**Background**

A supplier of automation components sells to builders of small assembly and handling machines. It needs a compact pneumatic rotary vane actuator that turns grippers, flaps and small fixtures between two angles which the fitter sets by hand. Some customers will order the same unit without the square mounting flange, without the angle setting, or without either.

**Goals**

- Torque of about 1.8 N·m at 0.5 MPa and 3.8 N·m at 1.0 MPa; it must still turn at 0.15 MPa.
- A swing of up to 240°, with each end set separately, without steps, using hand tools.
- A quarter turn in as little as 0.04 s.
- 30 N across the output shaft and 25 N along it, over the whole pressure range.
- 0.02 J of kinetic energy taken at either end of the swing.

**Constraints**

- Room: 60 x 60 mm across and 110 mm long, output shaft included, air fittings excluded.
- Mass: under 450 g.
- Output shaft: 8 g7, standing 22 mm out of the mounting face, with a flat 12 mm long and 1 mm deep.
- Flange face: 16 h9 pilot, 2 mm high; four holes on a 42 mm square, two of them 5.5 mm plain and two M5. Two 5.5 mm holes also run through it from edge to edge, 29 mm apart and 4.5 mm behind the face.
- Without the flange, the unit mounts on a 16 h9 pilot and three M5 threads, 10 mm deep, on a 43 mm circle.
- Air: two M5 ports, 14 mm apart on one side; dry, unlubricated air at 0.15 to 1.0 MPa, 5 to 60 °C.
- Volume: 20,000 a year.
- The maker is a contract manufacturer of small metal and plastic mechanisms. It has no investment casting and no press-and-sinter line.

---

**Torque inside a 43 mm bolt circle**

The mounting threads limit the bore. M5 threads on a 43 mm circle reach in to a radius of 19.0 mm, and a 35.6 mm bore leaves 1.2 mm of metal inside them. Torque must then come from a slim hub and from length.

With an 11 mm hub and a chamber 27.6 mm long, the vane sweeps (35.6² − 11²)/8 × 27.6 = 3,955 mm³ per radian. That is 1.98 N·m at 0.5 MPa. I estimate seal drag at 0.19 N·m, which leaves 1.79.

Two vanes would double the torque, but they need two fixed barriers. Each barrier here takes 90° of the turn, so two would leave 90° of swing. One vane and one barrier leave 270°, enough for the 240° asked.

**A chamber split at its middle**

A cup with a flat lid would give the chamber a square corner at the lid, which the vane's lips would have to fill. I split the chamber halfway instead. Each half then has a turned floor with an R2 corner, and the lips have round corners to match.

A 46 mm spigot with 0.04 mm of play centres the halves. They close metal to metal on its face, with a film of anaerobic sealant, while the outer rims stand 0.1 mm apart so that the screws load the land. At 1.0 MPa the air parts the halves with at most 995 mm² × 1 MPa = 995 N, or 332 N for each of three M5 screws. The land is only about 1 mm wide beside those screws.

**The vane and the barrier**

The vane is a 2.9 mm steel blade pressed into a slot in the hub, with nitrile rubber moulded over it. Two lips run round its tip and ends, squeezed by 0.2 mm. The blade's root sees 2,090 N·mm over a section of 21 x 2.9 mm, which is 71 MPa.

The barrier is glass-filled PBT, with a 6.4 mm pin at each end in a blind pocket of each floor. Each pin carries half of 12.3 × 27.6 mm × 1 MPa, or 170 N. Even with that load at its tip, 2.2 mm out, the bending stress is about 15 MPa, or 26 in the fillet. It reverses with every swing, so the plastic's fatigue at 60 °C is to be tested. A nitrile frame seals the barrier against hub, bore and floors.

**Bearings that enter through the chamber**

The bearings go in from the chamber side, so each neck must pass a 16 mm ring. Both are 16.2 mm wide and take the same seals. A hub as wide as the necks' 15.2 mm flanges would be simpler, but it gives only 1.60 N·m at 0.5 MPa. The hub therefore stays at 11 mm between two thin flanges, whose rubber collars fill the necks' mouths. An O-ring and a back-up ring stand behind each collar.

At mid-swing, air pushes the rotor sideways over 23.3 × 27.6 mm, which is 643 N at 1.0 MPa, shared equally. The stops' overhung push and the load across the shaft come on top. The 16 mm pilot has room only for an 8 x 14 x 4 mm bearing, which would carry about 400 N there against a static rating of 386 N. The front bearing therefore sits behind the pilot, and both are 8 x 16 x 4 mm, rated 710 N.

This takes 6 mm of length. Pockets in the front face keep the casting's floor at 4.2 mm there, as they do at the rear. Both bearings are open, so only a 0.5 mm gap round the shaft, 7.7 mm long, keeps dirt from the front one. Whether the buyer's sites need more is to be asked.

**Setting 240° without steps**

A straight stop screw can't do this: 120° at a radius of 13.2 mm is a 27.6 mm arc. A ring of pin holes would give steps. So a lever on the shaft's rear end runs between two blocks in a round track, outside the pressure chamber. Each block slides along a curved slot and is clamped through it by one M4 screw.

At 3.4 N·m the screw pulls about 3.4/(0.2 × 0.004) = 4,250 N. Two friction faces at 0.15 hold 1,275 N, against 3.8 N·m/13.2 mm = 288 N. But with the twist of tightening, the A4-80 screw sees about 640 MPa and yields at 600. The torque must come down; 2.5 N·m still holds 940 N.

The lever is clamped on the shaft's flat by a bar and two M4 screws. At 1.6 N·m each they press with about 4,000 N. On a flat 5.3 mm wide that resists 10.6 N·m before an edge lifts. It also bends the bar at its notch with about 390 MPa, and normalised C45 yields at about 340, so the bar must be hardened and tempered.

**Rubber first, then steel**

The lever's finger carries two nitrile pads that stand 0.6 mm proud. They soften the impact; then a steel land of the finger meets the block and fixes the angle. The land lies at a radius of about 16.3 mm, where 3.8 N·m makes 233 N.

The price is at low pressure: I estimate that below about 0.3 MPa the finger rests on the rubber, and about 1° short at 0.15 MPa.

**Flange and air**

The flange is a separate plate on the body's own pilot and threads, and the angle setting bolts into notches at the rear. Either can be left off; without the angle setting, the barrier limits the swing to 270°. Two plate screws share the 43 mm circle, which leaves about 0.7 mm of metal between their holes and the plate's edge reliefs.

Each M5 port ends in a 1.2 mm throttle hole beside the barrier, where the vane never passes. The two air hoses are the only supply; there is no cable.

**Making 20,000 a year**

Body halves, plate and stop ring are die-cast in A380 and painted. Bores, pilots and seats are turned or milled, and the other walls keep their draft.

The lever and blocks have tongues, pockets and curved faces in steel, so they are metal injection moulded in 42CrMo4 and tapped. Flat parts are blanked; the two clamp plates have holes too near an edge to punch, so these are drilled.

The shaft is turned from pre-hardened 42CrMo4 bar and ground before the blade goes in. Rubber parts are moulded in nitrile. The barrier and the acetal cap are injection moulded. Bearings, O-rings, screws and label are bought.

**Assembly and service**

Each half receives its bearing, back-up ring and O-ring. The greased barrier is set between the hub's flanges, and the two slide into the front half together. Sealant, rear half and three screws close the chamber.

Then come the lever with its bumper, the retainer bar, the ring with its blocks, the cap, the plate and the label. To change an angle, the fitter prises off the cap, slackens a block's screw and can turn the shaft by an 8 mm square. The chamber is bonded and isn't meant to be opened in service.

**Check against the brief**

- **Torque:** 1.79 N·m at 0.5 MPa and 3.76 at 1.0, which round to the targets with no reserve. The drag is an estimate, so this is to be tested; a shortfall calls for a longer chamber, for which 5.5 mm of room is left.
- **Turning at 0.15 MPa:** 0.59 N·m of air torque against 0.19 of drag; to be tested with the same drag.
- **Swing:** 240° with the finger on steel, set without steps. Missed by about 1° at each end at 0.15 MPa. For work at that pressure the setting instructions put each block as much further out, which is to be tried before release; the slots leave about 2° for it.
- **Speed:** a quarter turn sweeps 6.2 cm³, or 155 cm³/s in 0.04 s. The throttle passes at most 0.58 × 343 m/s × 1.13 mm² = 225 cm³/s before losses. To be tested.
- **30 N across the shaft:** met by estimate, at 1.0 MPa and with the blocks at each bearing's worst setting. The bearings stand 38 mm apart with the chamber midway. The stop pushes with 243 N, seal drag left out, 16.6 mm behind the rear one. In front, 318 N from the air and 243 × 16.6/38 = 106 N from the stop make 363 N at their angle. The side load adds 30 × 66.5/38 = 52.5 N, so about 415 N. Behind, 303 N from the air and 243 × 54.6/38 = 349 N from the stop make 542 N. The side load adds 30 × 28.5/38 = 22.5 N, so about 565 N. Both stay under the static rating of 710 N. The blow at the stops comes on top, and belongs to the test with 0.02 J.
- **25 N along the shaft:** small by itself, at 4% of a bearing's static rating. At 1.0 MPa it meets bearings that already carry about 363 N in front and 542 N behind without any side load, so the two together are to be tested.
- **0.02 J at the stops:** to be tested, also on the vane's cushions and the barrier, which take the blow where the angle setting is left off.
- **Size:** met, 104.5 x 52 x 52 mm as drawn, against 110 x 60 x 60.
- **Mass:** met, about 375 g as drawn, against 450.
- **20,000 a year with this maker:** met in the choice of processes. Dies, moulds or blanking tools form every made part except the shaft, and none is investment cast or pressed and sintered. Whether the maker has metal injection moulding is still to be confirmed.
- **Shaft, flange, mounting threads and ports:** met, as given. The shaft is drawn at 7.99 mm (g7: 7.980 to 7.995) and both pilots at 15.98 mm (h9: 15.957 to 16).
- **Dry air, 5 to 60 °C:** greased nitrile seals are chosen for it; their life is to be tested. A little air will pass at the small steps where the barrier's seal crosses the joint and the flanges.

design.py (build123d, millimetres) builds the pieces and their assembly, and ends with product, the parts list, where each made piece names the folder of its shop programs. Its other words: bodies: what moves as one, the first standing still; joins: how the copies of a body hold; joints: a tree, each at 0 in the pose drawn; after: joints that move first; holds_by: the pair that keeps a setting, or hand, or load; stops: copies that meet at the end of a range; order: each copy with the way it comes from, and how far; show: about six seconds of the product at work; stands: false if it is held, hung or bolted down; mounted: what a wall, door or bench holds; bends: pressed aside as the other moves; in_place: wound, tied or threaded where it sits; carries: the load of its use; yearly: how many are made in a year; spec: the ratings, loads, sizes and flows of such a product; drives: what moves each axis; tools: tool points with their payload. Part 1 of 2:

FILE: design.py
"""Pneumatic vane rotary actuator, size 30, single vane, with mounting plate and angle adjuster.

z is the shaft's axis and runs rearward from the body's front face; the ports look toward -y.
Vane, stopper and the small pieces are built about origins of their own.
"""
from math import cos, radians, sin, sqrt, tan

from build123d import *


# Body
BODY_D, BODY_L, JOINT_Z = 50, 46, 24
SKIN_DRAFT, CORE_DRAFT, MOULD_DRAFT = 0.7, 2, 0.6
EDGE_R, SEAM, LEAD_IN = 0.6, 0.25, 0.3
CAST_STOCK, CAST_R = 0.5, 0.8
BOSS_D, BOSS_PLAY, FRONT_BOSS_H, REAR_BOSS_H = 16, 0.02, 5, 2  # pilot 16 h9
BOLT_CIRCLE = 43
SCREW_ANGLE, LUG_ANGLE = 90, 30  # the first of three body screws, and of three mounting holes
NOTCH_W, NOTCH_DEPTH = 8, 5.5
SEAT_Z = BODY_L - NOTCH_DEPTH
M5, M5_PITCH, M5_CORE, M5_CLOSE, M5_FREE = 5, 0.8, 4.2, 5.2, 5.5
M4, M4_PITCH, M4_CORE, M4_CLOSE = 4, 0.7, 3.3, 4.3
FRONT_THREAD_L = 10
REAR_THREAD_L = 12
CORING_R, CORING_W, CORING_ANGLE, FRONT_CORING_DEPTH, REAR_CORING_DEPTH = 13.3, 5.4, 46, 6, 4
PAD_W, PAD_Y, PAD_Z, PAD_FLANK = 23, 25.1, 19.5, 15
PORT_PITCH, PORT_Z = 14, 32  # ports M5 x 0.8
PORT_THREAD_L, PORT_DRILL_L, THROTTLE_D = 5, 6.6, 1.2

# Chamber and its seals
BORE_D, BORE_L, BORE_CORNER_R = 35.6, 27.6, 2
NECK_D, NECK_L = 16.2, 3.2
SQUEEZE = 0.2
MOUTH_L, MOUTH_ANGLE = 0.3, 10  # the seals' round corners lead them in; this is far shallower than their squeeze, so that they fill it
SPIGOT_D, SPIGOT_L, SPIGOT_PLAY, RIM_GAP = 46, 1.5, 0.04, 0.1  # the rims stand apart, so that the screws close the land round the bore
LAND_Z = JOINT_Z + SPIGOT_L
SHAFT_RING = (14, 1.2)  # O-ring, bore and cord
BACKUP_D, BACKUP_BORE, BACKUP_T = 16.1, 14.4, 0.4
FLOOR = BORE_L / 2  # this and the next are measured either way from the joint
NECK_END = FLOOR + NECK_L

# Bearings, both the open 688A (ISO 618/8), with a static rating of 710 N
BEARING_D, BEARING_W, OUTER_RING_BORE, INNER_RING_D = 16, 4, 13.6, 10
BEARING_PRESS = 0.01  # a light press; the shaft's shoulder keeps the bearing in
RELIEF_D, RELIEF_L, EXIT_D = 11.5, 0.3, 9

# Plate
PLATE_W, PLATE_T, PLATE_CORNER_T, PLATE_CORNER = 52, 7.5, 9, 3
PLATE_RELIEF_W, PLATE_RELIEF_DEPTH = 19.5, 1.1
PLATE_BOSS_H, PLATE_BORE = 2, 11
DISH_D, DISH_DEPTH = 32, 0.3
FACE_HOLE_PITCH, EDGE_HOLE_PITCH = 42, 29
EDGE_HOLE_Z = 4.5 - PLATE_T
PLATE_SEAT_Z = -2.4
NEST_D, PILOT_D, PILOT_DEPTH = 50.4, 16.05, 5.3
CHANNEL_W, CHANNEL_L, CHANNEL_DEPTH = 6, 42, 5.9
POCKET_W, POCKET_H, POCKET_PITCH, POCKET_DEPTH = 16, 4.5, 26, 4.5

# Shaft, 8 g7
SHAFT_D, SHAFT_PLAY, SHAFT_CHAMFER, CENTRE_D = 8, 0.01, 0.5, 2
SHAFT_FRONT, SHAFT_REAR = -PLATE_T - 22, BODY_L + 13
FLAT_Y, FRONT_FLAT_L, REAR_FLAT_L = 3, 12, 8
HUB_D, HUB_CORNER_R, STEP_D, STEP_GAP, SHOULDER_D, END_PLAY = 11, 0.3, 14.2, 0.25, 9.6, 0.05
FLANGE_D, FLANGE_T = NECK_D - 1, 0.5
FLANGE_END = FLOOR + FLANGE_T

# Vane
CORE_T, CORE_L, CORE_TIP, CORE_FLARE_Y, TANG_L, TANG_Y, TANG_PRESS = 2.9, 24.4, 16.1, 8.5, 21, 0, 0.03
VANE_T, LIP_W, LIP_H, LIP_R = 4.6, 0.6, 0.5, 0.25
CUSHION_D, CUSHION_H, CUSHION_Y = 4.5, 0.5, 10
COLLAR_D, COLLAR_L, COLLAR_LAND = NECK_D + 0.3, 0.8, 0.25
COLLAR_END = FLANGE_END + COLLAR_L

# Stopper and its seal
INNER_SWING = 270
# At 1 MPa each pin carries 170 N, which bends its root with 15 MPa, or 26 in the fillet.
PIN_D, PIN_L, PIN_R, PIN_PLAY, PIN_POCKET_DEPTH = 6.5, 2.2, 12.3, 0.1, 2.4
PIN_FILLET, PIN_CORE_D, PIN_CORE_L = 0.6, 2.4, 4.5
STOPPER_GAP, STOPPER_BACK_GAP, STOPPER_BACK_W, STOPPER_WAIST_R, SHOULDER_LAND = 0.25, 0.1, 10.6, 14.5, 1.4
SPINE_T, END_T, ANVIL_T, RIB_T, RIB_Z = 3.8, 3.6, 2.8, 1.8, 5.8
SEAL_W, SEAL_H, EYE_D, GROOVE_W, EYE_RECESS_D = 1.4, 1.5, 8.6, 2, 9.4

# Stopper ring
RING_L, RING_DRAFT = 24.5, 0.55
RING_END = BODY_L + RING_L
RING_SEAT_Z = RING_END - NOTCH_DEPTH
LUG_PLAY = 0.3
ROOM_R, LEDGE_Z = 21.3, BODY_L + 11.5
TRACK_R, TRACK_W, TRACK_Z, WEB_T = 13.2, 9, BODY_L + 16.2, 2.5
WEB_BORE, RIM_H, SLOT_W, SLOT_OVERRUN = 15, 1.2, 4.5, 1.5
WINDOW_R, WINDOW_H, WINDOW_W, WINDOW_AHEAD = 19.4, 2.8, 5, 3.2
WEB_END = TRACK_Z + WEB_T

# Lever, bumper and blocks
SWING = 240
LEVER_Z, LEVER_T, LEVER_W, LEVER_BACK = BODY_L + 2.5, 8.5, 23, 8
CLAMP_GAP = 0.6  # it stays open, so that the retainer bears on the shaft's flat alone
LEVER_END = LEVER_Z + LEVER_T
LEVER_HUB_D, LEVER_HUB_L, LEVER_SEAT_D, LEVER_CORE_D = 13.8, 7.8, 8.08, 4.5
STUB_FLATS, STUB_L = 8, 5.5
FINGER_W, FINGER_ANGLE, FINGER_L, FINGER_EDGE_R, CHEEK_RELIEF_ANGLE = 8.2, 24, 4.7, 0.3, 3
BUMPER_R, BUMPER_ROOM_W, BUMPER_Z, BUMPER_RIB_T, BUMPER_RIB_H = 12.7, 5.4, LEDGE_Z + 0.2, 1.2, 3
LEVER_SCREW_PITCH, LEVER_SCREW_Z = 14, LEVER_Z + 4.1
RETAINER_T, RETAINER_H, RETAINER_NOTCH_W, RETAINER_PLAY = 5, 8.2, 6, 0.4
# Each pad, of 80 Shore A, stands 0.6 proud and takes 0.02 J in a squeeze of 23%; then the finger's steel lands and carries the torque.
BUMPER_W, BUMPER_ANGLE, BUMPER_H, BUMPER_STRETCH = 4.8, 29.5, 4, 0.15
BLOCK_ANGLE, BLOCK_PLAY, TONGUE_H, TONGUE_GAP = 42, 0.5, 2.1, 4.8
BLOCK_RETAINER_T, BLOCK_RETAINER_W, BLOCK_RETAINER_ANGLE, BLOCK_RETAINER_ARC = 3, 8.5, 48, 36
KEY_W, KEY_H, KEY_Y, KEY_PLAY = 2.2, 1.4, 3.6, 0.2
BLOCK_SCREW_ANGLE = -3  # away from the key, so that the retainer keeps about 2 mm of steel round its hole
BLOCK_SHUT = (FINGER_ANGLE + BLOCK_ANGLE) / 2  # a block's angle from mid-stroke, set for no swing
BLOCK_OPEN = BLOCK_SHUT + SWING / 2

# Cap
CAP_H, CAP_RIM_H, CAP_EDGE_R, TAB_T = 4.5, 2.5, 1, 1.8
CROWN_D, CROWN_H, CROWN_STEP, CROWN_LAND_D = 29, 1.2, 0.4, 38
PRY_ANGLE, PRY_DEPTH = 26, 0.9
CAP_ROOM_D, CAP_ROOM_DEPTH, CAP_WELL_D, CAP_WELL_DEPTH = 36, 1.5, 13, 2.3
LEG_W, LEG_T, LEG_PLAY, LEG_TIP_W, LEG_TIP_L = 4, 1.4, 0.1, 1.4, 1.8
BARB, BARB_L, BARB_RAMP, BARB_LAND = 0.6, 2.6, 0.4, 0.3

# Label
LABEL_Z, LABEL_W, LABEL_ANGLE, LABEL_T = 3.5, 10.5, 84, 0.08

# Screws
HEAD_D = 7
BODY_SCREW_L, PLATE_SCREW_L, RING_SCREW_L, LEVER_SCREW_L, BLOCK_SCREW_L = 25, 10, 35, 12, 10

POSE = 60  # the vane's angle from mid-stroke
ON_BASE = (Align.CENTER, Align.CENTER, Align.MIN)


def lean(length, angle):
    """How far a face with this draft leans over this length."""
    return length * tan(radians(angle))


def polar(r, angle):
    return r * cos(radians(angle)), r * sin(radians(angle))


def bolt_holes(first, count=3):
    return [polar(BOLT_CIRCLE / 2, first + 360 / count * k) for k in range(count)]


BLOCK_SCREW_AT = polar(TRACK_R, BLOCK_SCREW_ANGLE)


def body_r(z):
    return BODY_D / 2 - lean(abs(z - JOINT_Z), SKIN_DRAFT)


def ring_r(z):
    return BODY_D / 2 - lean(abs(z - RING_END), RING_DRAFT)


def level(z):
    return Plane.XY.offset(z)


def outline(corners, plane=Plane.XZ):
    """A closed sketch through corners (u, v), or (u, v, radius) where the corner is round."""
    with BuildSketch(plane) as sketch:
        with BuildLine():
            Polyline(*[c[:2] for c in corners], close=True)
        make_face()
        for u, v, radius in (c for c in corners if len(c) == 3):
            fillet(sketch.vertices().sort_by_distance((u, v, 0))[0], radius)
    return sketch.sketch


def sector(z, radius, width, angle, corner=0.0, middles=(0,)):
    """Pieces of a ring at height z, one about each of the angles in middles."""
    with BuildSketch(level(z)) as sketch:
        for middle in middles:
            with BuildLine():
                inner = CenterArc((0, 0), radius - width / 2, middle - angle / 2, angle)
                outer = CenterArc((0, 0), radius + width / 2, middle - angle / 2, angle)
                Line(inner @ 0, outer @ 0)
                Line(inner @ 1, outer @ 1)
            make_face()
        if corner:
            fillet(sketch.vertices(), corner)
    return sketch.sketch


def notches(z, width, count):
    """U shapes that open outward from the bolt circle."""
    with BuildSketch(level(z)) as sketch:
        with PolarLocations(BOLT_CIRCLE / 2 + NOTCH_W / 2, count, LUG_ANGLE):
            SlotCenterToCenter(NOTCH_W, width)
    return sketch.sketch


def rim_z(side):
    return JOINT_Z + side * RIM_GAP / 2


def port_pad(start, end, face_y):
    """The port pad as cast, with sloping flanks, drafted away from the joint."""
    flank = [(PAD_W / 2 + lean(PAD_Y - y, PAD_FLANK), -y) for y in (face_y, BORE_D / 2 + 2)]
    with BuildPart() as pad:
        extrude(outline([*flank, *[(-x, y) for x, y in flank[::-1]]], level(start)), end - start, taper=SKIN_DRAFT)
        Cylinder((SPIGOT_D + BODY_D) / 4, 2 * BODY_L, mode=Mode.SUBTRACT)
    return pad.part


def seam_edge(side):
    """The broken edge of a half at the joint line, as (r, z)."""
    z = rim_z(side) + side * SEAM
    return [(body_r(z), z), (BODY_D / 2 - SEAM, rim_z(side))]


def chamber(side):
    """Mouth, bore, floor, neck and bearing seat of a half, as (r, z); side is -1 in front and 1 behind."""
    land, seat_r, seat = side * SPIGOT_L, (BEARING_D - BEARING_PRESS) / 2, NECK_END + BEARING_W
    steps = [(BORE_D / 2 + lean(MOUTH_L, MOUTH_ANGLE), land), (BORE_D / 2, land + MOUTH_L), (BORE_D / 2, FLOOR, BORE_CORNER_R),
             (NECK_D / 2 + lean(LEAD_IN, MOUTH_ANGLE), FLOOR), (NECK_D / 2, FLOOR + LEAD_IN), (NECK_D / 2, NECK_END),
             (seat_r, NECK_END + LEAD_IN), (seat_r, seat), (RELIEF_D / 2, seat), (RELIEF_D / 2, seat + RELIEF_L), (EXIT_D / 2, seat + RELIEF_L)]
    return [(r, JOINT_Z + side * depth, *corner) for r, depth, *corner in steps]


def end_face(z, boss_h):
    """Pilot boss and end face of a half, as (r, z); boss_h is negative in front."""
    r, top = (BOSS_D - BOSS_PLAY) / 2, z + boss_h
    return [(EXIT_D / 2, top), (r - LEAD_IN, top), (r, top - LEAD_IN * boss_h / abs(boss_h)), (r, z), (body_r(z), z, EDGE_R)]


def spigot():
    """The front half's centring spigot, whose face is the sealing land, as (r, z)."""
    r = (SPIGOT_D - SPIGOT_PLAY) / 2
    return [(r, rim_z(-1)), (r, LAND_Z - LEAD_IN), (r - LEAD_IN, LAND_Z)]


def spigot_recess():
    """The rear half's centring recess, as (r, z)."""
    return [(SPIGOT_D / 2 + LEAD_IN, rim_z(1)), (SPIGOT_D / 2, rim_z(1) + LEAD_IN), (SPIGOT_D / 2, LAND_Z)]


def coring(depth):
    """The pockets that core out a half's thick floor, sunk from an end face at z = 0."""
    with BuildPart() as pockets:
        extrude(sector(-depth, CORING_R, CORING_W, CORING_ANGLE, 1.5, range(0, 360, 60)), depth + 1, taper=-5)
        fillet(pockets.edges().group_by(Axis.Z)[0], CAST_R)
    return pockets.part


def make_front_body():
    with BuildPart() as body:
        add(port_pad(rim_z(-1), PAD_Z, PAD_Y))
        chamfer(body.edges().group_by(Axis.Z)[-1].filter_by(GeomType.LINE), SEAM)
        revolve(outline([*end_face(0, -FRONT_BOSS_H), *seam_edge(-1), *spigot(), *chamber(-1)]), Axis.Z)
        add(Rot(180, 0, 0) * coring(FRONT_CORING_DEPTH), mode=Mode.SUBTRACT)
        # The body screws' threads begin below the spigot, so that they raise no burr on the land.
        with Locations(*[(x, y, rim_z(-1)) for x, y in bolt_holes(SCREW_ANGLE)]):
            Hole(M5 / 2)
            Cylinder(M5_CLOSE / 2, 2 * SPIGOT_L, align=ON_BASE, mode=Mode.SUBTRACT)
        with Locations(*bolt_holes(LUG_ANGLE)):
            Hole(M5_CORE / 2)
            Cylinder(M5 / 2, FRONT_THREAD_L, align=ON_BASE, mode=Mode.SUBTRACT)
        with Locations((0, -PIN_R, JOINT_Z - FLOOR)):
            Cylinder(PIN_D / 2, 2 * PIN_POCKET_DEPTH, mode=Mode.SUBTRACT)
    return body.part


def rear_recesses():
    """The rear half's six notches, and the pockets that core out its thick floor."""
    with BuildPart() as recesses:
        add(Pos(0, 0, BODY_L) * coring(REAR_CORING_DEPTH))
        extrude(notches(SEAT_Z, NOTCH_W, 6), NOTCH_DEPTH + 1, taper=-CORE_DRAFT)
    return recesses.part


def make_rear_body():
    with BuildPart() as body:
        add(port_pad(rim_z(1), SEAT_Z, PAD_Y + CAST_STOCK))
        split(bisect_by=Plane.XZ.offset(PAD_Y), keep=Keep.BOTTOM)
        chamfer(body.edges().group_by(Axis.Z)[0].filter_by(GeomType.LINE), SEAM)
        revolve(outline([*end_face(BODY_L, REAR_BOSS_H), *seam_edge(1), *spigot_recess(), *chamber(1)]), Axis.Z)
        add(rear_recesses(), mode=Mode.SUBTRACT)
        with Locations(*bolt_holes(SCREW_ANGLE)):
            Hole(M5_CLOSE / 2)
        with Locations(*bolt_holes(LUG_ANGLE)):
            Hole(M5_CORE / 2)
        with Locations(*[(x, y, SEAT_Z - REAR_THREAD_L) for x, y in bolt_holes(LUG_ANGLE)]):
            Cylinder(M5 / 2, REAR_THREAD_L, align=ON_BASE, mode=Mode.SUBTRACT)
        with Locations((0, -PIN_R, JOINT_Z + FLOOR)):
            Cylinder(PIN_D / 2, 2 * PIN_POCKET_DEPTH, mode=Mode.SUBTRACT)
        # Each port ends in a throttle hole that opens beside the stopper.
        point, through = PORT_DRILL_L + lean((M5_CORE - THROTTLE_D) / 2, 20), PAD_Y - BORE_D / 2 + 3
        for x in (-PORT_PITCH / 2, PORT_PITCH / 2):
            port = outline([(0, 0), (M5 / 2, 0), (M5 / 2, PORT_THREAD_L), (M5_CORE / 2, PORT_THREAD_L), (M5_CORE / 2, PORT_DRILL_L),
                            (THROTTLE_D / 2, point), (THROTTLE_D / 2, through), (0, through)], Plane((x, -PAD_Y, PORT_Z), (1, 0, 0)))
            revolve(port, Axis((x, 0, PORT_Z), (0, 1, 0)), mode=Mode.SUBTRACT)
    return body.part


def shaft_end(side, stock=0.0):
    """The shaft from one tip over journal, shoulder and O-ring step to the hub's flange, as (r, z), with grinding stock on what runs."""
    tip = SHAFT_REAR if side > 0 else SHAFT_FRONT
    journal, step, flange = ((d / 2 + stock) for d in (SHAFT_D - SHAFT_PLAY, STEP_D, FLANGE_D))
    shoulder, step_end = NECK_END - END_PLAY, NECK_END - STEP_GAP
    steps = [(journal, shoulder), (SHOULDER_D / 2, shoulder), (SHOULDER_D / 2, step_end), (step - LEAD_IN - stock, step_end),
             (step, step_end - LEAD_IN - stock), (step, FLANGE_END), (flange, FLANGE_END), (flange, FLOOR)]
    return [(journal - SHAFT_CHAMFER - stock, tip), (journal, tip - side * (SHAFT_CHAMFER + stock)), *[(r, JOINT_Z + side * z) for r, z in steps]]


def hub():
    """The waist between the flanges, on which the stopper seal runs, as (r, z)."""
    return [(HUB_D / 2, JOINT_Z + side * FLOOR, HUB_CORNER_R) for side in (-1, 1)]


def make_shaft():
    with BuildPart() as shaft:
        centre_l = CENTRE_D / 2 / tan(radians(30))
        revolve(outline([(0, SHAFT_FRONT + centre_l), (CENTRE_D / 2, SHAFT_FRONT), *shaft_end(-1), *hub(), *shaft_end(1)[::-1],
                         (CENTRE_D / 2, SHAFT_REAR), (0, SHAFT_REAR - centre_l)]), Axis.Z)
        # Each flat runs out in a slope.
        for tip, inward, length in ((SHAFT_FRONT, 1, FRONT_FLAT_L), (SHAFT_REAR, -1, REAR_FLAT_L)):
            flat = [(FLAT_Y, tip), (FLAT_Y, tip + inward * length), (FLAT_Y + 2, tip + inward * (length + 2)), (FLAT_Y + 2, tip)]
            extrude(outline(flat, Plane.YZ), SHAFT_D, both=True, mode=Mode.SUBTRACT)
        # Slot with a lead-in for the vane core
        for y, depth, taper in ((TANG_Y, HUB_D, 0), (HUB_D / 2 - SHAFT_CHAMFER, 2 * SHAFT_CHAMFER, -45)):
            with BuildSketch(Plane.ZX.offset(y)):
                with Locations((JOINT_Z, 0)):
                    SlotCenterToCenter(TANG_L, CORE_T - TANG_PRESS)
            extrude(amount=depth, taper=taper, mode=Mode.SUBTRACT)
    return shaft.part


def vane_core_corners():
    """The blade and its tang, which stops on the slot's floor, as (y, z) about the chamber's middle."""
    half = [(TANG_Y, TANG_L / 2, 0.8), (HUB_D / 2, TANG_L / 2, 1.5), (CORE_FLARE_Y, CORE_L / 2, 1.5), (CORE_TIP, CORE_L / 2, 1.5)]
    return [(y, -z, *r) for y, z, *r in half] + half[::-1]


def make_vane_core():
    with BuildPart() as core:
        extrude(outline(vane_core_corners(), Plane.YZ), CORE_T / 2, both=True)
    return core.part


def chamber_section(inner, grow, plane):
    """The chamber's section outward from radius inner, larger by grow at bore and floors."""
    r, z, corner = BORE_D / 2 + grow, FLOOR + grow, BORE_CORNER_R + grow
    return outline([(inner, -z), (r, -z, corner), (r, z, corner), (inner, z)], plane)


def barrier_section(grow, grow_at_bore):
    """The chamber's section from hub to bore, larger by grow, with round corners."""
    inner, outer, z = HUB_D / 2 - grow, BORE_D / 2 + grow_at_bore, FLOOR + grow
    nose, corner = HUB_CORNER_R + SQUEEZE, BORE_CORNER_R + grow_at_bore
    return outline([(inner, -z, nose), (outer, -z, corner), (outer, z, corner), (inner, z, nose)], Plane.YZ)


def make_vane_seal(lip_stock=0.0):
    shaft, core = make_shaft(), make_vane_core()
    lip_x = (VANE_T - LIP_W) / 2
    sag = BORE_D / 2 - sqrt(BORE_D ** 2 / 4 - lip_x ** 2)  # how far the bore has curved in at a lip
    section = Plane.YZ.shift_origin((0, -sag, 0))
    with BuildPart() as rubber:
        extrude(chamber_section(0, SQUEEZE + lip_stock, section.offset(lip_x)), LIP_W / 2, both=True)
        fillet(rubber.edges().filter_by(Plane.YZ).filter_by_position(Axis.Y, 0, BORE_D), LIP_R)
        with Locations(Plane.YZ.offset(VANE_T / 2) * Pos(CUSHION_Y, 0)):
            Cone(CUSHION_D / 2, CUSHION_D / 2 - CUSHION_H / 2, CUSHION_H, align=ON_BASE)
        mirror(about=Plane.YZ)
        extrude(chamber_section(0, SQUEEZE - LIP_H, section), VANE_T / 2, both=True)
        # The root runs from flange to flange, and joins the vane to both collars.
        with BuildSketch():
            Circle(COLLAR_D / 2)
            Rectangle(VANE_T, COLLAR_D, align=(Align.CENTER, Align.MIN), mode=Mode.INTERSECT)
        extrude(amount=FLOOR, both=True)
        # A collar wraps each flange's rim and fills the neck up to the floor, so that no air passes under the stopper seal
        collar = [(0, FLOOR), (COLLAR_D / 2, FLOOR), (COLLAR_D / 2, FLOOR + COLLAR_LAND), (COLLAR_D / 2 - LEAD_IN, COLLAR_END), (0, COLLAR_END)]
        for side in (-1, 1):
            revolve(outline([(r, side * z) for r, z in collar]), Axis.Z)
        with Locations((0, 0, -JOINT_Z)):
            add(shaft, mode=Mode.SUBTRACT)
        add(core, mode=Mode.SUBTRACT)
    return rubber.part


def seal_frame(width, eye_d):
    """A frame round the stopper, along hub, flanges, floors and bore, with an eye at each pin."""
    bed, pin_r = SEAL_H - SQUEEZE, (PIN_D - PIN_PLAY) / 2
    with BuildPart() as frame:
        with Locations((PIN_R, 0)):
            Box(BORE_D / 2, width, 2 * COLLAR_END)
        with Locations((PIN_R, 0, FLOOR), (PIN_R, 0, -FLOOR)):
            Cylinder(eye_d / 2, 2 * bed)
        revolve(barrier_section(SQUEEZE, SQUEEZE), Axis.Z, mode=Mode.INTERSECT)
        with BuildSketch(Plane.XZ):
            with Locations(((HUB_D + BORE_D) / 4, 0)):
                RectangleRounded((BORE_D - HUB_D) / 2 - 2 * bed, BORE_L - 2 * bed, HUB_CORNER_R)
        extrude(amount=eye_d, both=True, mode=Mode.SUBTRACT)
        with Locations((PIN_R, 0)):
            Hole(pin_r)
        eye_edges = frame.edges().filter_by(GeomType.CIRCLE).filter_by(lambda edge: abs(edge.radius - pin_r) < 0.01)
        fillet(eye_edges.filter_by_position(Axis.Z, -FLOOR, FLOOR), PIN_FILLET)
    return frame.part


def make_stopper_seal():
    return seal_frame(SEAL_W, EYE_D)


def make_stopper():
    groove = seal_frame(GROOVE_W, EYE_RECESS_D)
    face_angle = (360 - INNER_SWING) / 2
    apex = (VANE_T / 2 + CUSHION_H) / sin(radians(face_angle))
    reach, end = PIN_R - apex, FLOOR - STOPPER_GAP
    ease = lean(reach, MOULD_DRAFT)
    shoulder = lean(reach - SHOULDER_LAND / 2, face_angle)
    flank = [(PIN_R - SHOULDER_LAND / 2, shoulder), (PIN_R + SHOULDER_LAND / 2, shoulder),
             (STOPPER_WAIST_R, STOPPER_BACK_W / 2), (BORE_D / 2, STOPPER_BACK_W / 2 - ease)]
    with BuildPart() as pockets:
        for low, high in ((ANVIL_T / 2, RIB_Z - RIB_T / 2), (RIB_Z + RIB_T / 2, end - END_T)):
            extrude(outline([(apex, low - ease), (PIN_R, low), (PIN_R + reach, low - ease), (PIN_R + reach, high + ease),
                             (PIN_R, high), (apex, high + ease)]), PIN_R, both=True)
        mirror(about=Plane.XY)
        spine = [(apex, SPINE_T / 2 - ease), (PIN_R, SPINE_T / 2), (PIN_R + reach, SPINE_T / 2 - ease)]
        extrude(outline([(x, -y) for x, y in spine] + spine[::-1], Plane.XY), FLOOR, both=True, mode=Mode.SUBTRACT)
        # A rib from pin to pin takes the air's bending, with 20 MPa at full pressure.
        with Locations((PIN_R, 0)):
            Box(RIB_T, BORE_D, BORE_L, mode=Mode.SUBTRACT)
    with BuildPart() as stopper:
        extrude(outline([(apex, 0), *[(x, -y) for x, y in flank], *flank[::-1]], Plane.XY), FLOOR, both=True)
        revolve(barrier_section(-STOPPER_GAP, -STOPPER_BACK_GAP), Axis.Z, mode=Mode.INTERSECT)
        with Locations((PIN_R, 0)):
            Cylinder((PIN_D - PIN_PLAY) / 2, 2 * (FLOOR + PIN_L))
        pin_ends = stopper.edges().group_by(Axis.Z)
        chamfer(pin_ends[0] + pin_ends[-1], LEAD_IN)
        add([pockets.part, groove], mode=Mode.SUBTRACT)
        with Locations(*[Plane((PIN_R, 0, side * (FLOOR + PIN_L)), z_dir=(0, 0, -side)) for side in (-1, 1)]):
            Cone(PIN_CORE_D / 2, PIN_CORE_D / 2 - lean(PIN_CORE_L, CORE_DRAFT), PIN_CORE_L, align=ON_BASE, mode=Mode.SUBTRACT)
    return stopper.part


def make_backup_ring():
    with BuildPart() as ring:
        Cylinder(BACKUP_D / 2, BACKUP_T)
        Hole(BACKUP_BORE / 2)
    return ring.part


def plate_blank():
    """The plate's outline as cast, with cut corners, a relief in each edge and stock on the pads."""
    half, back = PLATE_W / 2 + CAST_STOCK, PLATE_CORNER_T - PLATE_T
    corner, mouth = PLATE_W / 2 - PLATE_CORNER - CAST_STOCK, PLATE_RELIEF_W / 2 + CAST_STOCK
    floor, foot = PLATE_W / 2 - PLATE_RELIEF_DEPTH, PLATE_RELIEF_W / 2 - PLATE_RELIEF_DEPTH
    edge = [(half, -corner), (half, -mouth), (floor, -foot), (floor, foot), (half, mouth), (half, corner)]
    four_edges = [(c * x - s * y, s * x + c * y) for c, s in ((1, 0), (0, 1), (-1, 0), (0, -1)) for x, y in edge]
    with BuildPart() as blank:
        extrude(outline(four_edges, level(back)), -PLATE_CORNER_T - CAST_STOCK, taper=1.5)
        fillet(blank.edges().group_by(Axis.Z)[1], 1.2)
    return blank.part


def plate_casting():
    back = PLATE_CORNER_T - PLATE_T
    # Channels for the edge screws, and coring
    with BuildPart() as pockets:
        with BuildSketch(level(-CHANNEL_DEPTH)):
            with GridLocations(EDGE_HOLE_PITCH, 0, 2, 1):
                SlotOverall(CHANNEL_L, CHANNEL_W, rotation=90)
        extrude(amount=CHANNEL_DEPTH + back, taper=-CORE_DRAFT)
        with BuildSketch(level(-POCKET_DEPTH)):
            with GridLocations(0, POCKET_PITCH, 1, 2):
                RectangleRounded(POCKET_W, POCKET_H, 1.5)
            Circle(BOSS_D / 2 - CAST_STOCK)
        extrude(amount=POCKET_DEPTH + back, taper=-CORE_DRAFT)
        floors = pockets.edges().group_by(Axis.Z)
        fillet(floors[0] + floors[1], CAST_R)
    with BuildPart() as plate:
        add(plate_blank())
        with BuildSketch(level(-PLATE_T - CAST_STOCK)):
            Circle(BOSS_D / 2 + CAST_STOCK)
        extrude(amount=-PLATE_BOSS_H, taper=CORE_DRAFT)
        # The body nests between the four thick corners.
        with BuildSketch(level(back)):
            Circle(NEST_D / 2)
            Rectangle(2 * PLATE_W, PLATE_RELIEF_W)
            Rectangle(PLATE_RELIEF_W, 2 * PLATE_W)
        extrude(amount=-back, mode=Mode.SUBTRACT)
        add(pockets.part, mode=Mode.SUBTRACT)
    return plate.part


PLAIN_CORNERS = [(-FACE_HOLE_PITCH / 2, FACE_HOLE_PITCH / 2), (FACE_HOLE_PITCH / 2, -FACE_HOLE_PITCH / 2)]
TAPPED_CORNERS = [(-x, y) for x, y in PLAIN_CORNERS]


def make_plate():
    casting = plate_casting()
    boss, top, dish = (BOSS_D - BOSS_PLAY) / 2, -PLATE_T - PLATE_BOSS_H, DISH_DEPTH - PLATE_T
    with BuildPart() as plate:
        add(casting)
        Box(PLATE_W, PLATE_W, PLATE_W, mode=Mode.INTERSECT)
        # Front face, pilot boss, shaft hole and the seat for the body's boss
        revolve(outline([(0, top - 1), (PLATE_W, top - 1), (PLATE_W, -PLATE_T), (DISH_D / 2, -PLATE_T), (DISH_D / 2, dish), (boss, dish),
                         (boss, top + LEAD_IN), (boss - LEAD_IN, top), (PLATE_BORE / 2, top), (PLATE_BORE / 2, -PILOT_DEPTH),
                         (PILOT_D / 2, -PILOT_DEPTH), (PILOT_D / 2, -SHAFT_CHAMFER), (PILOT_D / 2 + SHAFT_CHAMFER, 0), (0, 0)]),
                Axis.Z, mode=Mode.SUBTRACT)
        with Locations(*[(x, y, PLATE_SEAT_Z - PLATE_T) for x, y in bolt_holes(SCREW_ANGLE, 2)]):
            Cylinder(NOTCH_W / 2, PLATE_T, align=ON_BASE, mode=Mode.SUBTRACT)
            Hole(M5_CLOSE / 2)
        with Locations(*PLAIN_CORNERS):
            Hole(M5_FREE / 2)
        with Locations(*TAPPED_CORNERS):
            Hole(M5 / 2)
        with Locations(Plane.XZ * Pos(0, EDGE_HOLE_Z)):
            with GridLocations(EDGE_HOLE_PITCH, 0, 2, 1):
                Hole(M5_FREE / 2)
    return plate.part


def leg_windows():
    """The ways for the cap's legs; they run on past the ledge, so that the legs' tips have room to spring outward."""
    floor = LEDGE_Z - WINDOW_AHEAD
    with BuildPart() as windows:
        with BuildSketch(level(floor)):
            with PolarLocations(WINDOW_R + lean(WINDOW_AHEAD, CORE_DRAFT) + WINDOW_H / 2, 3, SCREW_ANGLE):
                RectangleRounded(WINDOW_H, WINDOW_W, 0.4)
        extrude(amount=RING_SEAT_Z - floor, taper=-CORE_DRAFT)
    return windows.part


def ring_casting():
    """The stopper ring before its screw holes are drilled."""
    tip, wall, rim = SEAT_Z + LUG_PLAY, TRACK_R + TRACK_W / 2, TRACK_R - TRACK_W / 2
    with BuildPart() as ring:
        revolve(outline([(ROOM_R, BODY_L), (BODY_D, BODY_L), (BODY_D, RING_END), (0, RING_END), (0, LEDGE_Z),
                         (ROOM_R - lean(LEDGE_Z - BODY_L, CORE_DRAFT), LEDGE_Z)]), Axis.Z)
        # The three lugs run on inside as screw bosses.
        extrude(notches(tip, NOTCH_W - 2 * LUG_PLAY, 3), LEDGE_Z - tip, taper=-CORE_DRAFT)
        revolve(outline([(wall + lean(TRACK_Z - tip, 1.5), tip), (ring_r(tip), tip), (BODY_D / 2, RING_END),
                         (wall + lean(RING_END - WEB_END, CORE_DRAFT), RING_END), (wall, WEB_END), (WEB_BORE / 2, WEB_END),
                         (WEB_BORE / 2 + lean(WEB_T + RIM_H, CORE_DRAFT), TRACK_Z - RIM_H),
                         (rim - lean(RIM_H, CORE_DRAFT), TRACK_Z - RIM_H), (rim, TRACK_Z), (wall, TRACK_Z)]), Axis.Z, mode=Mode.INTERSECT)
        # One curved slot for each block, drafted toward the track
        middle = (BLOCK_OPEN + BLOCK_SHUT) / 2
        slots = sector(WEB_END, TRACK_R, SLOT_W, SWING / 2 + BLOCK_ANGLE + 2 * SLOT_OVERRUN, 1, (middle, -middle))
        extrude(slots, -WEB_T, taper=-CORE_DRAFT, mode=Mode.SUBTRACT)
        # Notches for three screw heads and the cap's three tabs
        with BuildSketch(level(RING_SEAT_Z)):
            with PolarLocations(BOLT_CIRCLE / 2, 6, LUG_ANGLE):
                Rectangle(1.5 * NOTCH_W, NOTCH_W)
        extrude(amount=NOTCH_DEPTH, taper=-CORE_DRAFT, mode=Mode.SUBTRACT)
        add(leg_windows(), mode=Mode.SUBTRACT)
    return ring.part


def make_stopper_ring():
    casting = ring_casting()
    with BuildPart() as ring:
        add(casting)
        with Locations(*bolt_holes(LUG_ANGLE)):
            Hole(M5_CLOSE / 2)
    return ring.part


def lever_moulding():
    """The stopper lever before its screw holes are made."""
    face, half = FLAT_Y - CLAMP_GAP, LEVER_W / 2
    # The finger has a pocket for the bumper in each flank, and outside them the lands that meet the blocks; its inner cheek stands back.
    with BuildPart() as finger:
        extrude(sector(LEVER_END, TRACK_R, FINGER_W, FINGER_ANGLE, FINGER_EDGE_R), FINGER_L)
        draft(finger.faces().filter_by(Plane.XY, reverse=True), level(LEVER_END), MOULD_DRAFT)
        extrude(sector(BUMPER_Z, BUMPER_R, BUMPER_ROOM_W, 2 * FINGER_ANGLE), FINGER_L, taper=-MOULD_DRAFT, mode=Mode.SUBTRACT)
        for side in (-1, 1):
            relief = sector(BUMPER_Z, TRACK_R - FINGER_W / 2, BUMPER_ROOM_W, 2 * CHEEK_RELIEF_ANGLE, middles=[side * FINGER_ANGLE / 2])
            extrude(relief, FINGER_L, taper=-MOULD_DRAFT, mode=Mode.SUBTRACT)
        with BuildSketch(level(BUMPER_Z)):
            with Locations((BUMPER_R, 0)):
                Rectangle(BUMPER_ROOM_W + 1, BUMPER_RIB_T)
        extrude(amount=BUMPER_RIB_H, taper=MOULD_DRAFT)
    with BuildPart() as lever:
        extrude(outline([(-half, -LEVER_BACK), (half, -LEVER_BACK), (half, face), (-half, face)], level(LEVER_END)), -LEVER_T, taper=MOULD_DRAFT)
        fillet(lever.edges().group_by(Axis.Z)[1], 1)
        extrude(sector(LEVER_END, TRACK_R, FINGER_W, FINGER_ANGLE, FINGER_EDGE_R), -LEVER_T, taper=MOULD_DRAFT)
        add(finger.part)
        with BuildSketch(level(LEVER_END)):
            Circle(LEVER_HUB_D / 2)
        extrude(amount=LEVER_HUB_L, taper=MOULD_DRAFT)
        # Four flats for an 8 mm square socket
        with BuildSketch(level(LEVER_END + LEVER_HUB_L)):
            RectangleRounded(STUB_FLATS, STUB_FLATS, 1.5)
        extrude(amount=STUB_L, taper=MOULD_DRAFT)
        # The seat is open toward the retainer, which presses the shaft into its back; its floor stops on the shaft's end.
        with Locations((0, (LEVER_SEAT_D - SHAFT_D) / 2, LEVER_Z)):
            Cylinder(LEVER_SEAT_D / 2, SHAFT_REAR - LEVER_Z, align=ON_BASE, mode=Mode.SUBTRACT)
            Cone(LEVER_SEAT_D / 2 + LEAD_IN, LEVER_SEAT_D / 2, LEAD_IN, align=ON_BASE, mode=Mode.SUBTRACT)
        with BuildSketch(level(SHAFT_REAR)):
            Circle(LEVER_CORE_D / 2)
        extrude(amount=LEVER_HUB_L, taper=MOULD_DRAFT, mode=Mode.SUBTRACT)
    return lever.part


def make_stopper_lever():
    moulding = lever_moulding()
    with BuildPart() as lever:
        add(moulding)
        with Locations(Plane.XZ * Pos(0, LEVER_SCREW_Z)):
            with GridLocations(LEVER_SCREW_PITCH, 0, 2, 1):
                Hole(M4 / 2)
    return lever.part


def lever_retainer_corners():
    """A bar whose notch clears the round of the shaft ahead of its flat."""
    x, y, notch = LEVER_W / 2, RETAINER_H / 2, LEVER_SCREW_Z - (SHAFT_REAR - REAR_FLAT_L) - RETAINER_PLAY
    half = [(x, -y, 2), (x, y, 2), (RETAINER_NOTCH_W / 2 + 1, y, 1), (RETAINER_NOTCH_W / 2, notch, 0.6)]
    return half + [(-u, v, r) for u, v, r in half[::-1]]


def make_lever_retainer():
    with BuildPart() as retainer:
        extrude(outline(lever_retainer_corners(), Plane.XY), RETAINER_T)
        with GridLocations(LEVER_SCREW_PITCH, 0, 2, 1):
            Hole(M4_CLOSE / 2)
    return retainer.part


def make_bumper():
    """Two pads and the bridge by which they straddle the finger's rib."""
    with BuildPart() as bumper:
        extrude(sector(0, BUMPER_R, BUMPER_W, BUMPER_ANGLE, FINGER_EDGE_R), BUMPER_H)
        with Locations((BUMPER_R, 0)):
            Box(BUMPER_ROOM_W, BUMPER_RIB_T - BUMPER_STRETCH, BUMPER_RIB_H, align=ON_BASE, mode=Mode.SUBTRACT)
    return bumper.part


def make_stopper_block(hole_d=M4):
    with BuildPart() as block:
        extrude(sector(0, TRACK_R, TRACK_W - BLOCK_PLAY, BLOCK_ANGLE, 0.5), LEDGE_Z - TRACK_Z, taper=MOULD_DRAFT)
        extrude(sector(0, TRACK_R, SLOT_W - BLOCK_PLAY, BLOCK_ANGLE - 1, 1), TONGUE_H)
        with Locations(BLOCK_SCREW_AT):
            Box(TRACK_W, TONGUE_GAP, TONGUE_H, align=ON_BASE, mode=Mode.SUBTRACT)
            Hole(hole_d / 2)
        # A key reaches through the slot and keeps the retainer from turning.
        extrude(sector(TONGUE_H, TRACK_R, KEY_W, BLOCK_ANGLE - 2), KEY_H)
        with Locations((TRACK_R, KEY_Y, TONGUE_H)):
            Box(TRACK_W, TRACK_R, KEY_H, align=(Align.CENTER, Align.MAX, Align.MIN), mode=Mode.SUBTRACT)
    return block.part


def block_retainer_corners():
    """A keystone plate that spans the slot; its back follows the ring's wall, and one end is notched for the block's key."""
    inner, outer, notch = TRACK_R - BLOCK_RETAINER_W / 2, TRACK_R + BLOCK_RETAINER_W / 2, KEY_W / 2 + 2 * KEY_PLAY
    key = sqrt(TRACK_R ** 2 - (KEY_Y + 2 * KEY_PLAY) ** 2)
    side, arc, floor = BLOCK_RETAINER_ANGLE / 2, BLOCK_RETAINER_ARC / 2, KEY_Y - KEY_PLAY
    x, y = polar(outer / cos(radians(side - arc)), side)
    return [(inner, -lean(inner, side), 0.8), (x, -y, 0.8), (outer / cos(radians(arc)), 0, outer), (x, y, 0.8),
            (key + notch, lean(key + notch, side), 0.4), (key + notch, floor, 0.4), (key - notch, floor, 0.4),
            (key - notch, lean(key - notch, side), 0.4), (inner, lean(inner, side), 0.8)]


def make_block_retainer():
    with BuildPart() as retainer:
        extrude(outline(block_retainer_corners(), Plane.XY), BLOCK_RETAINER_T)
        with Locations(BLOCK_SCREW_AT):
            Hole(M4_CLOSE / 2)
    return retainer.part


def make_cap():
    rim, crown, tab_end = RING_END + CAP_RIM_H, RING_END + CAP_H - CROWN_H, RING_SEAT_Z + LUG_PLAY
    leg_r, leg_end = WINDOW_R + LEG_PLAY + LEG_T / 2, LEDGE_Z - BARB_L
    leg_growth = 2 * lean(RING_END - leg_end, MOULD_DRAFT)
    with BuildPart() as legs:
        for z, growth in ((leg_end, 0), (RING_END, leg_growth)):
            with BuildSketch(level(z)):
                with Locations((leg_r, 0)):
                    Rectangle(LEG_T + growth, LEG_W + growth)
        loft()
        # The barb slopes both ways, so that the cap snaps on and can be prised off.
        root = WINDOW_R + 2 * LEG_PLAY
        extrude(outline([(root, LEDGE_Z), (WINDOW_R - BARB, LEDGE_Z - BARB_RAMP), (WINDOW_R - BARB, LEDGE_Z - BARB_RAMP - BARB_LAND),
                         (root, leg_end)]), LEG_W / 2 - LEG_PLAY, both=True)
        # The tip is pointed, and finds its window from anywhere in the ring's notch.
        for side in (-1, 1):
            wedge = [(LEG_TIP_W / 2, leg_end), (LEG_W - LEG_TIP_W / 2, leg_end), (LEG_W - LEG_TIP_W / 2, leg_end + 2 * LEG_TIP_L)]
            extrude(outline([(side * y, z) for y, z in wedge], Plane.YZ), BODY_D / 2, both=True, mode=Mode.SUBTRACT)
    with BuildPart() as tabs:
        with BuildSketch(level(tab_end)):
            with PolarLocations(BOLT_CIRCLE / 2, 3, SCREW_ANGLE):
                Rectangle(1.5 * NOTCH_W, NOTCH_W - 2 * LUG_PLAY)
        extrude(amount=RING_END - tab_end, taper=-CORE_DRAFT)
        revolve(outline([(BODY_D / 2 - TAB_T + 0.1, tab_end), (ring_r(tab_end), tab_end), (BODY_D / 2, RING_END),
                         (BODY_D / 2 - TAB_T, RING_END)]), Axis.Z, mode=Mode.INTERSECT)
    with BuildPart() as cap:
        with BuildSketch(Plane.XZ) as section:
            with BuildLine():
                room, well = RING_END + CAP_ROOM_DEPTH, RING_END + CAP_WELL_DEPTH
                brow = (CROWN_D / 2 - CROWN_STEP / 2, crown + CROWN_STEP)
                Polyline(brow, (CROWN_D / 2, crown), (CROWN_LAND_D / 2, crown), (ring_r(rim), rim), (BODY_D / 2, RING_END),
                         (CAP_ROOM_D / 2, RING_END), (CAP_ROOM_D / 2 - lean(CAP_ROOM_DEPTH, CORE_DRAFT), room), (CAP_WELL_D / 2, room),
                         (CAP_WELL_D / 2 - lean(well - room, CORE_DRAFT), well), (0, well), (0, RING_END + CAP_H))
                TangentArc((0, RING_END + CAP_H), brow, tangent=(1, 0))
            make_face()
            fillet(section.vertices().sort_by_distance((BODY_D / 2, rim, 0))[0], CAP_EDGE_R)
        revolve(axis=Axis.Z)
        # Slits in the rim take a blade to lift the cap.
        extrude(sector(RING_END, BOLT_CIRCLE / 2, NOTCH_W, PRY_ANGLE, middles=range(0, 360, 60)), PRY_DEPTH, mode=Mode.SUBTRACT)
        add(tabs.part)
        with PolarLocations(0, 3, SCREW_ANGLE):
            add(legs.part)
    return cap.part


def make_label():
    front, back = LABEL_Z, LABEL_Z + LABEL_W
    with BuildPart() as label:
        revolve(outline([(body_r(front), front), (body_r(front) + LABEL_T, front), (body_r(back) + LABEL_T, back), (body_r(back), back)],
                        Plane.XZ.rotated((0, 0, 90 - LABEL_ANGLE / 2))), Axis.Z, LABEL_ANGLE)
    return label.part


def make_screw(d, length):
    """Socket cap screw with a 7 mm head: ISO 4762 in M4, the small-head pattern in M5."""
    with BuildPart() as screw:
        revolve(outline([(0, -length), (0.38 * d, -length), (d / 2, 0.12 * d - length), (d / 2, 0), (HEAD_D / 2, 0),
                         (HEAD_D / 2, 0.9 * d), (0.45 * HEAD_D, d), (0, d)]), Axis.Z)
        with BuildSketch(level(d)):
            RegularPolygon((d - 1) / 2, 6, major_radius=False)
        extrude(amount=-0.55 * d, mode=Mode.SUBTRACT)
    return screw.part


def make_bearing_inner():
    with BuildPart() as ring:
        Cylinder(INNER_RING_D / 2, BEARING_W)
        Hole(SHAFT_D / 2)
    return ring.part


def make_bearing_outer():
    with BuildPart() as ring:
        Cylinder(BEARING_D / 2, BEARING_W)
        chamfer(ring.edges().filter_by(GeomType.CIRCLE), 0.2)
        Hole(OUTER_RING_BORE / 2)
        Cylinder(OUTER_RING_BORE / 2, BEARING_W - 0.5)
        Hole(INNER_RING_D / 2 + 0.03)
    return ring.part


def make_o_ring(bore, cord):
    with BuildPart() as ring:
        Torus((bore + cord) / 2, cord / 2)
    return ring.part


# The plate's lower edge lies on the floor, with the shaft along x and the ports down.
HOUSING = Plane((PLATE_T, 0, PLATE_W / 2), x_dir=(0, 1, 0), z_dir=(1, 0, 0)).location
ROTOR = HOUSING * Rot(0, 0, POSE)
STOPS = [HOUSING * Rot(0, 0, angle) for angle in (BLOCK_OPEN, -BLOCK_OPEN)]
MIDDLE = Pos(0, 0, JOINT_Z)


def both_ends(distance):
    return [HOUSING * Pos(0, 0, JOINT_Z + side * distance) for side in (-1, 1)]


def spot(x, y, z):
    """A point of the housing, in the product's frame."""
    return list((HOUSING * Pos(x, y, z)).position)


def small_head_screw(length, material, finish, grams):
    return {"bought": f"small-head socket cap screw M5x{length}, head 7 x 5", "material": material, "finish": finish, "grams": grams,
            "threads": [{"male": True, "d": M5, "pitch": M5_PITCH, "from": [0, 0, 0], "to": [0, 0, -length]}]}


def ball_bearing(grams):
    return {"bought": f"ball bearing 688A {SHAFT_D} x {BEARING_D} x {BEARING_W}", "material": "bearing steel 100Cr6", "finish": "steel", "grams": grams}


def copies(name, count):
    return [f"{name}-{k + 1}" for k in range(count)]

if __name__ == "__main__":
    bearing_outer, bearing_inner = make_bearing_outer(), make_bearing_inner()
    backup_ring, shaft_o_ring = make_backup_ring(), make_o_ring(*SHAFT_RING)
    block, block_retainer = make_stopper_block(), make_block_retainer()
    body_screw, plate_screw, ring_screw = (make_screw(M5, length) for length in (BODY_SCREW_L, PLATE_SCREW_L, RING_SCREW_L))
    lever_screw, block_screw = make_screw(M4, LEVER_SCREW_L), make_screw(M4, BLOCK_SCREW_L)
    on_flat = ROTOR * Pos(0, FLAT_Y, LEVER_SCREW_Z) * Rot(-90, 0, 0)
    assembly = Compound(children=[
        HOUSING * make_front_body(),  # Front body-1
        HOUSING * make_rear_body(),  # Rear body-1
        *[HOUSING * Pos(x, y, SEAT_Z) * body_screw for x, y in bolt_holes(SCREW_ANGLE)],  # Body screw
        ROTOR * make_shaft(),  # Shaft-1
        ROTOR * MIDDLE * make_vane_core(),  # Vane core-1
        ROTOR * MIDDLE * make_vane_seal(),  # Vane seal-1
        HOUSING * MIDDLE * Rot(0, 0, -90) * make_stopper(),  # Stopper-1
        HOUSING * MIDDLE * Rot(0, 0, -90) * make_stopper_seal(),  # Stopper seal-1
        *[place * bearing_outer for place in both_ends(NECK_END + BEARING_W / 2)],  # Bearing outer ring
        *[place * bearing_inner for place in both_ends(NECK_END + BEARING_W / 2)],  # Bearing inner ring
        *[place * backup_ring for place in both_ends(NECK_END - BACKUP_T / 2)],  # Back-up ring
        *[place * shaft_o_ring for place in both_ends((COLLAR_END + NECK_END - BACKUP_T) / 2)],  # Shaft O-ring
        HOUSING * make_plate(),  # Plate-1
        *[HOUSING * Pos(x, y, PLATE_SEAT_Z) * Rot(180, 0, 0) * plate_screw for x, y in bolt_holes(SCREW_ANGLE, 2)],  # Plate screw
        ROTOR * make_stopper_lever(),  # Stopper lever-1
        ROTOR * Pos(0, 0, BUMPER_Z) * make_bumper(),  # Bumper-1
        on_flat * make_lever_retainer(),  # Lever retainer-1
        *[on_flat * Pos(side * LEVER_SCREW_PITCH / 2, 0, RETAINER_T) * lever_screw for side in (-1, 1)],  # Lever screw
        HOUSING * make_stopper_ring(),  # Stopper ring-1
        *[HOUSING * Pos(x, y, RING_SEAT_Z) * ring_screw for x, y in bolt_holes(LUG_ANGLE)],  # Ring screw
        *[stop * Pos(0, 0, TRACK_Z) * block for stop in STOPS],  # Stopper block
        *[stop * Pos(0, 0, WEB_END) * block_retainer for stop in STOPS],  # Block retainer
        *[stop * Pos(*BLOCK_SCREW_AT, WEB_END + BLOCK_RETAINER_T) * block_screw for stop in STOPS],  # Block screw
        HOUSING * make_cap(),  # Cap-1
        HOUSING * make_label(),  # Label-1
    ])

FRONT, REAR, UP, DOWN = [-1, 0, 0], [1, 0, 0], [0, 0, 1], [0, 0, -1]
FLAT_SIDE = [0, *polar(1, 90 + POSE)]
CENTRE = spot(0, 0, JOINT_Z)
END_A, END_B = SWING / 2 - POSE, -SWING / 2 - POSE  # where air at port A, and at port B, drives the shaft
SWEPT = (BORE_D ** 2 - HUB_D ** 2) / 8 * BORE_L  # mm3 a radian, or N mm for each MPa
RATED_MPA, PEAK_MPA, FRICTION = 0.5, 1.0, 190  # the greased seals' drag in N mm
RATED_TORQUE, PEAK_TORQUE = (round((SWEPT * mpa - FRICTION) / 1000, 1) for mpa in (RATED_MPA, PEAK_MPA))  # 1.8 and 3.8 N m
SILVER_PAINT = "#a4aaae paint"

product = {
    "name": "Pneumatic vane rotary actuator, size 30, with mounting plate and angle adjuster",
    "yearly": 20000,
    "pieces": {
        "Front body": {"folder": "front_body", "material": "aluminium A380", "finish": SILVER_PAINT},
        "Rear body": {"folder": "rear_body", "material": "aluminium A380", "finish": SILVER_PAINT},
        "Shaft": {"folder": "shaft", "material": "alloy steel 42CrMo4", "finish": "steel"},
        "Vane core": {"folder": "vane_core", "material": "steel DC01", "finish": "steel"},
        "Vane seal": {"folder": "vane_seal", "material": "rubber NBR", "finish": "black rubber"},
        "Stopper": {"folder": "stopper", "material": "PBT-GF30", "finish": "#e4dfd0 plastic"},
        "Stopper seal": {"folder": "stopper_seal", "material": "rubber NBR", "finish": "black rubber"},
        "Back-up ring": {"folder": "backup_ring", "material": "stainless steel 304", "finish": "stainless steel"},
        "Plate": {"folder": "plate", "material": "aluminium A380", "finish": "#bfc3c3 paint"},
        "Stopper ring": {"folder": "stopper_ring", "material": "aluminium A380", "finish": SILVER_PAINT},
        "Stopper lever": {"folder": "stopper_lever", "material": "alloy steel 42CrMo4", "finish": "zinc steel"},
        "Lever retainer": {"folder": "lever_retainer", "material": "steel C45", "finish": "zinc steel"},
        "Bumper": {"folder": "bumper", "material": "rubber NBR", "finish": "black rubber"},
        "Stopper block": {"folder": "stopper_block", "material": "alloy steel 42CrMo4", "finish": "zinc steel"},
        "Block retainer": {"folder": "block_retainer", "material": "steel C45", "finish": "zinc steel"},
        "Cap": {"folder": "cap", "material": "acetal (POM)", "finish": "#a9adad plastic"},
        "Bearing outer ring": ball_bearing(2.3),
        "Bearing inner ring": ball_bearing(0.9),
        "Shaft O-ring": {"bought": "ORING {}x{}".format(*SHAFT_RING), "material": "rubber NBR"},
        "Body screw": small_head_screw(BODY_SCREW_L, "alloy steel 42CrMo4", "zinc steel", 4.5),
        "Plate screw": small_head_screw(PLATE_SCREW_L, "alloy steel 42CrMo4", "zinc steel", 2.5),
        "Ring screw": small_head_screw(RING_SCREW_L, "stainless steel 304", "stainless steel", 6),
        "Lever screw": {"bought": f"ISO4762 M4x{LEVER_SCREW_L}", "material": "stainless steel 316", "finish": "stainless steel"},  # A4-80
        "Block screw": {"bought": f"ISO4762 M4x{BLOCK_SCREW_L}", "material": "stainless steel 316", "finish": "stainless steel"},  # A4-80
        "Label": {"bought": "self-adhesive polyester label 36 x 10.5", "material": "PET", "finish": "#cfd2d6 plastic", "grams": 0.05},
    },
    "bodies": {
        "housing": ["Front body-1"],
        "rotor": ["Shaft-1", "Vane core-1", "Vane seal-1", *copies("Bearing inner ring", 2),
                  "Stopper lever-1", "Bumper-1", "Lever retainer-1", *copies("Lever screw", 2)],
        "block A": ["Stopper block-1", "Block retainer-1", "Block screw-1"],
        "block B": ["Stopper block-2", "Block retainer-2", "Block screw-2"],
    },
    "joins": [
        ["Vane core-1", "Shaft-1", "press"],  # cold, into the finished shaft
        ["Vane seal-1", "Vane core-1", "overmould"],
        ["Vane seal-1", "Shaft-1", "overmould"],
        ["Bearing outer ring-1", "Front body-1", "press"],
        ["Bearing outer ring-2", "Rear body-1", "press"],
        ["Rear body-1", "Front body-1", "glue"],  # a film of anaerobic flange sealant on the land; the screws carry the load
        ["Stopper lever-1", "Shaft-1", "clamp"],
        ["Bumper-1", "Stopper lever-1", "press"],  # it grips the finger's rib, and the ring's web keeps it in its pockets
        ["Cap-1", "Stopper ring-1", "snap"],
        ["Label-1", "Front body-1", "glue"],
    ],
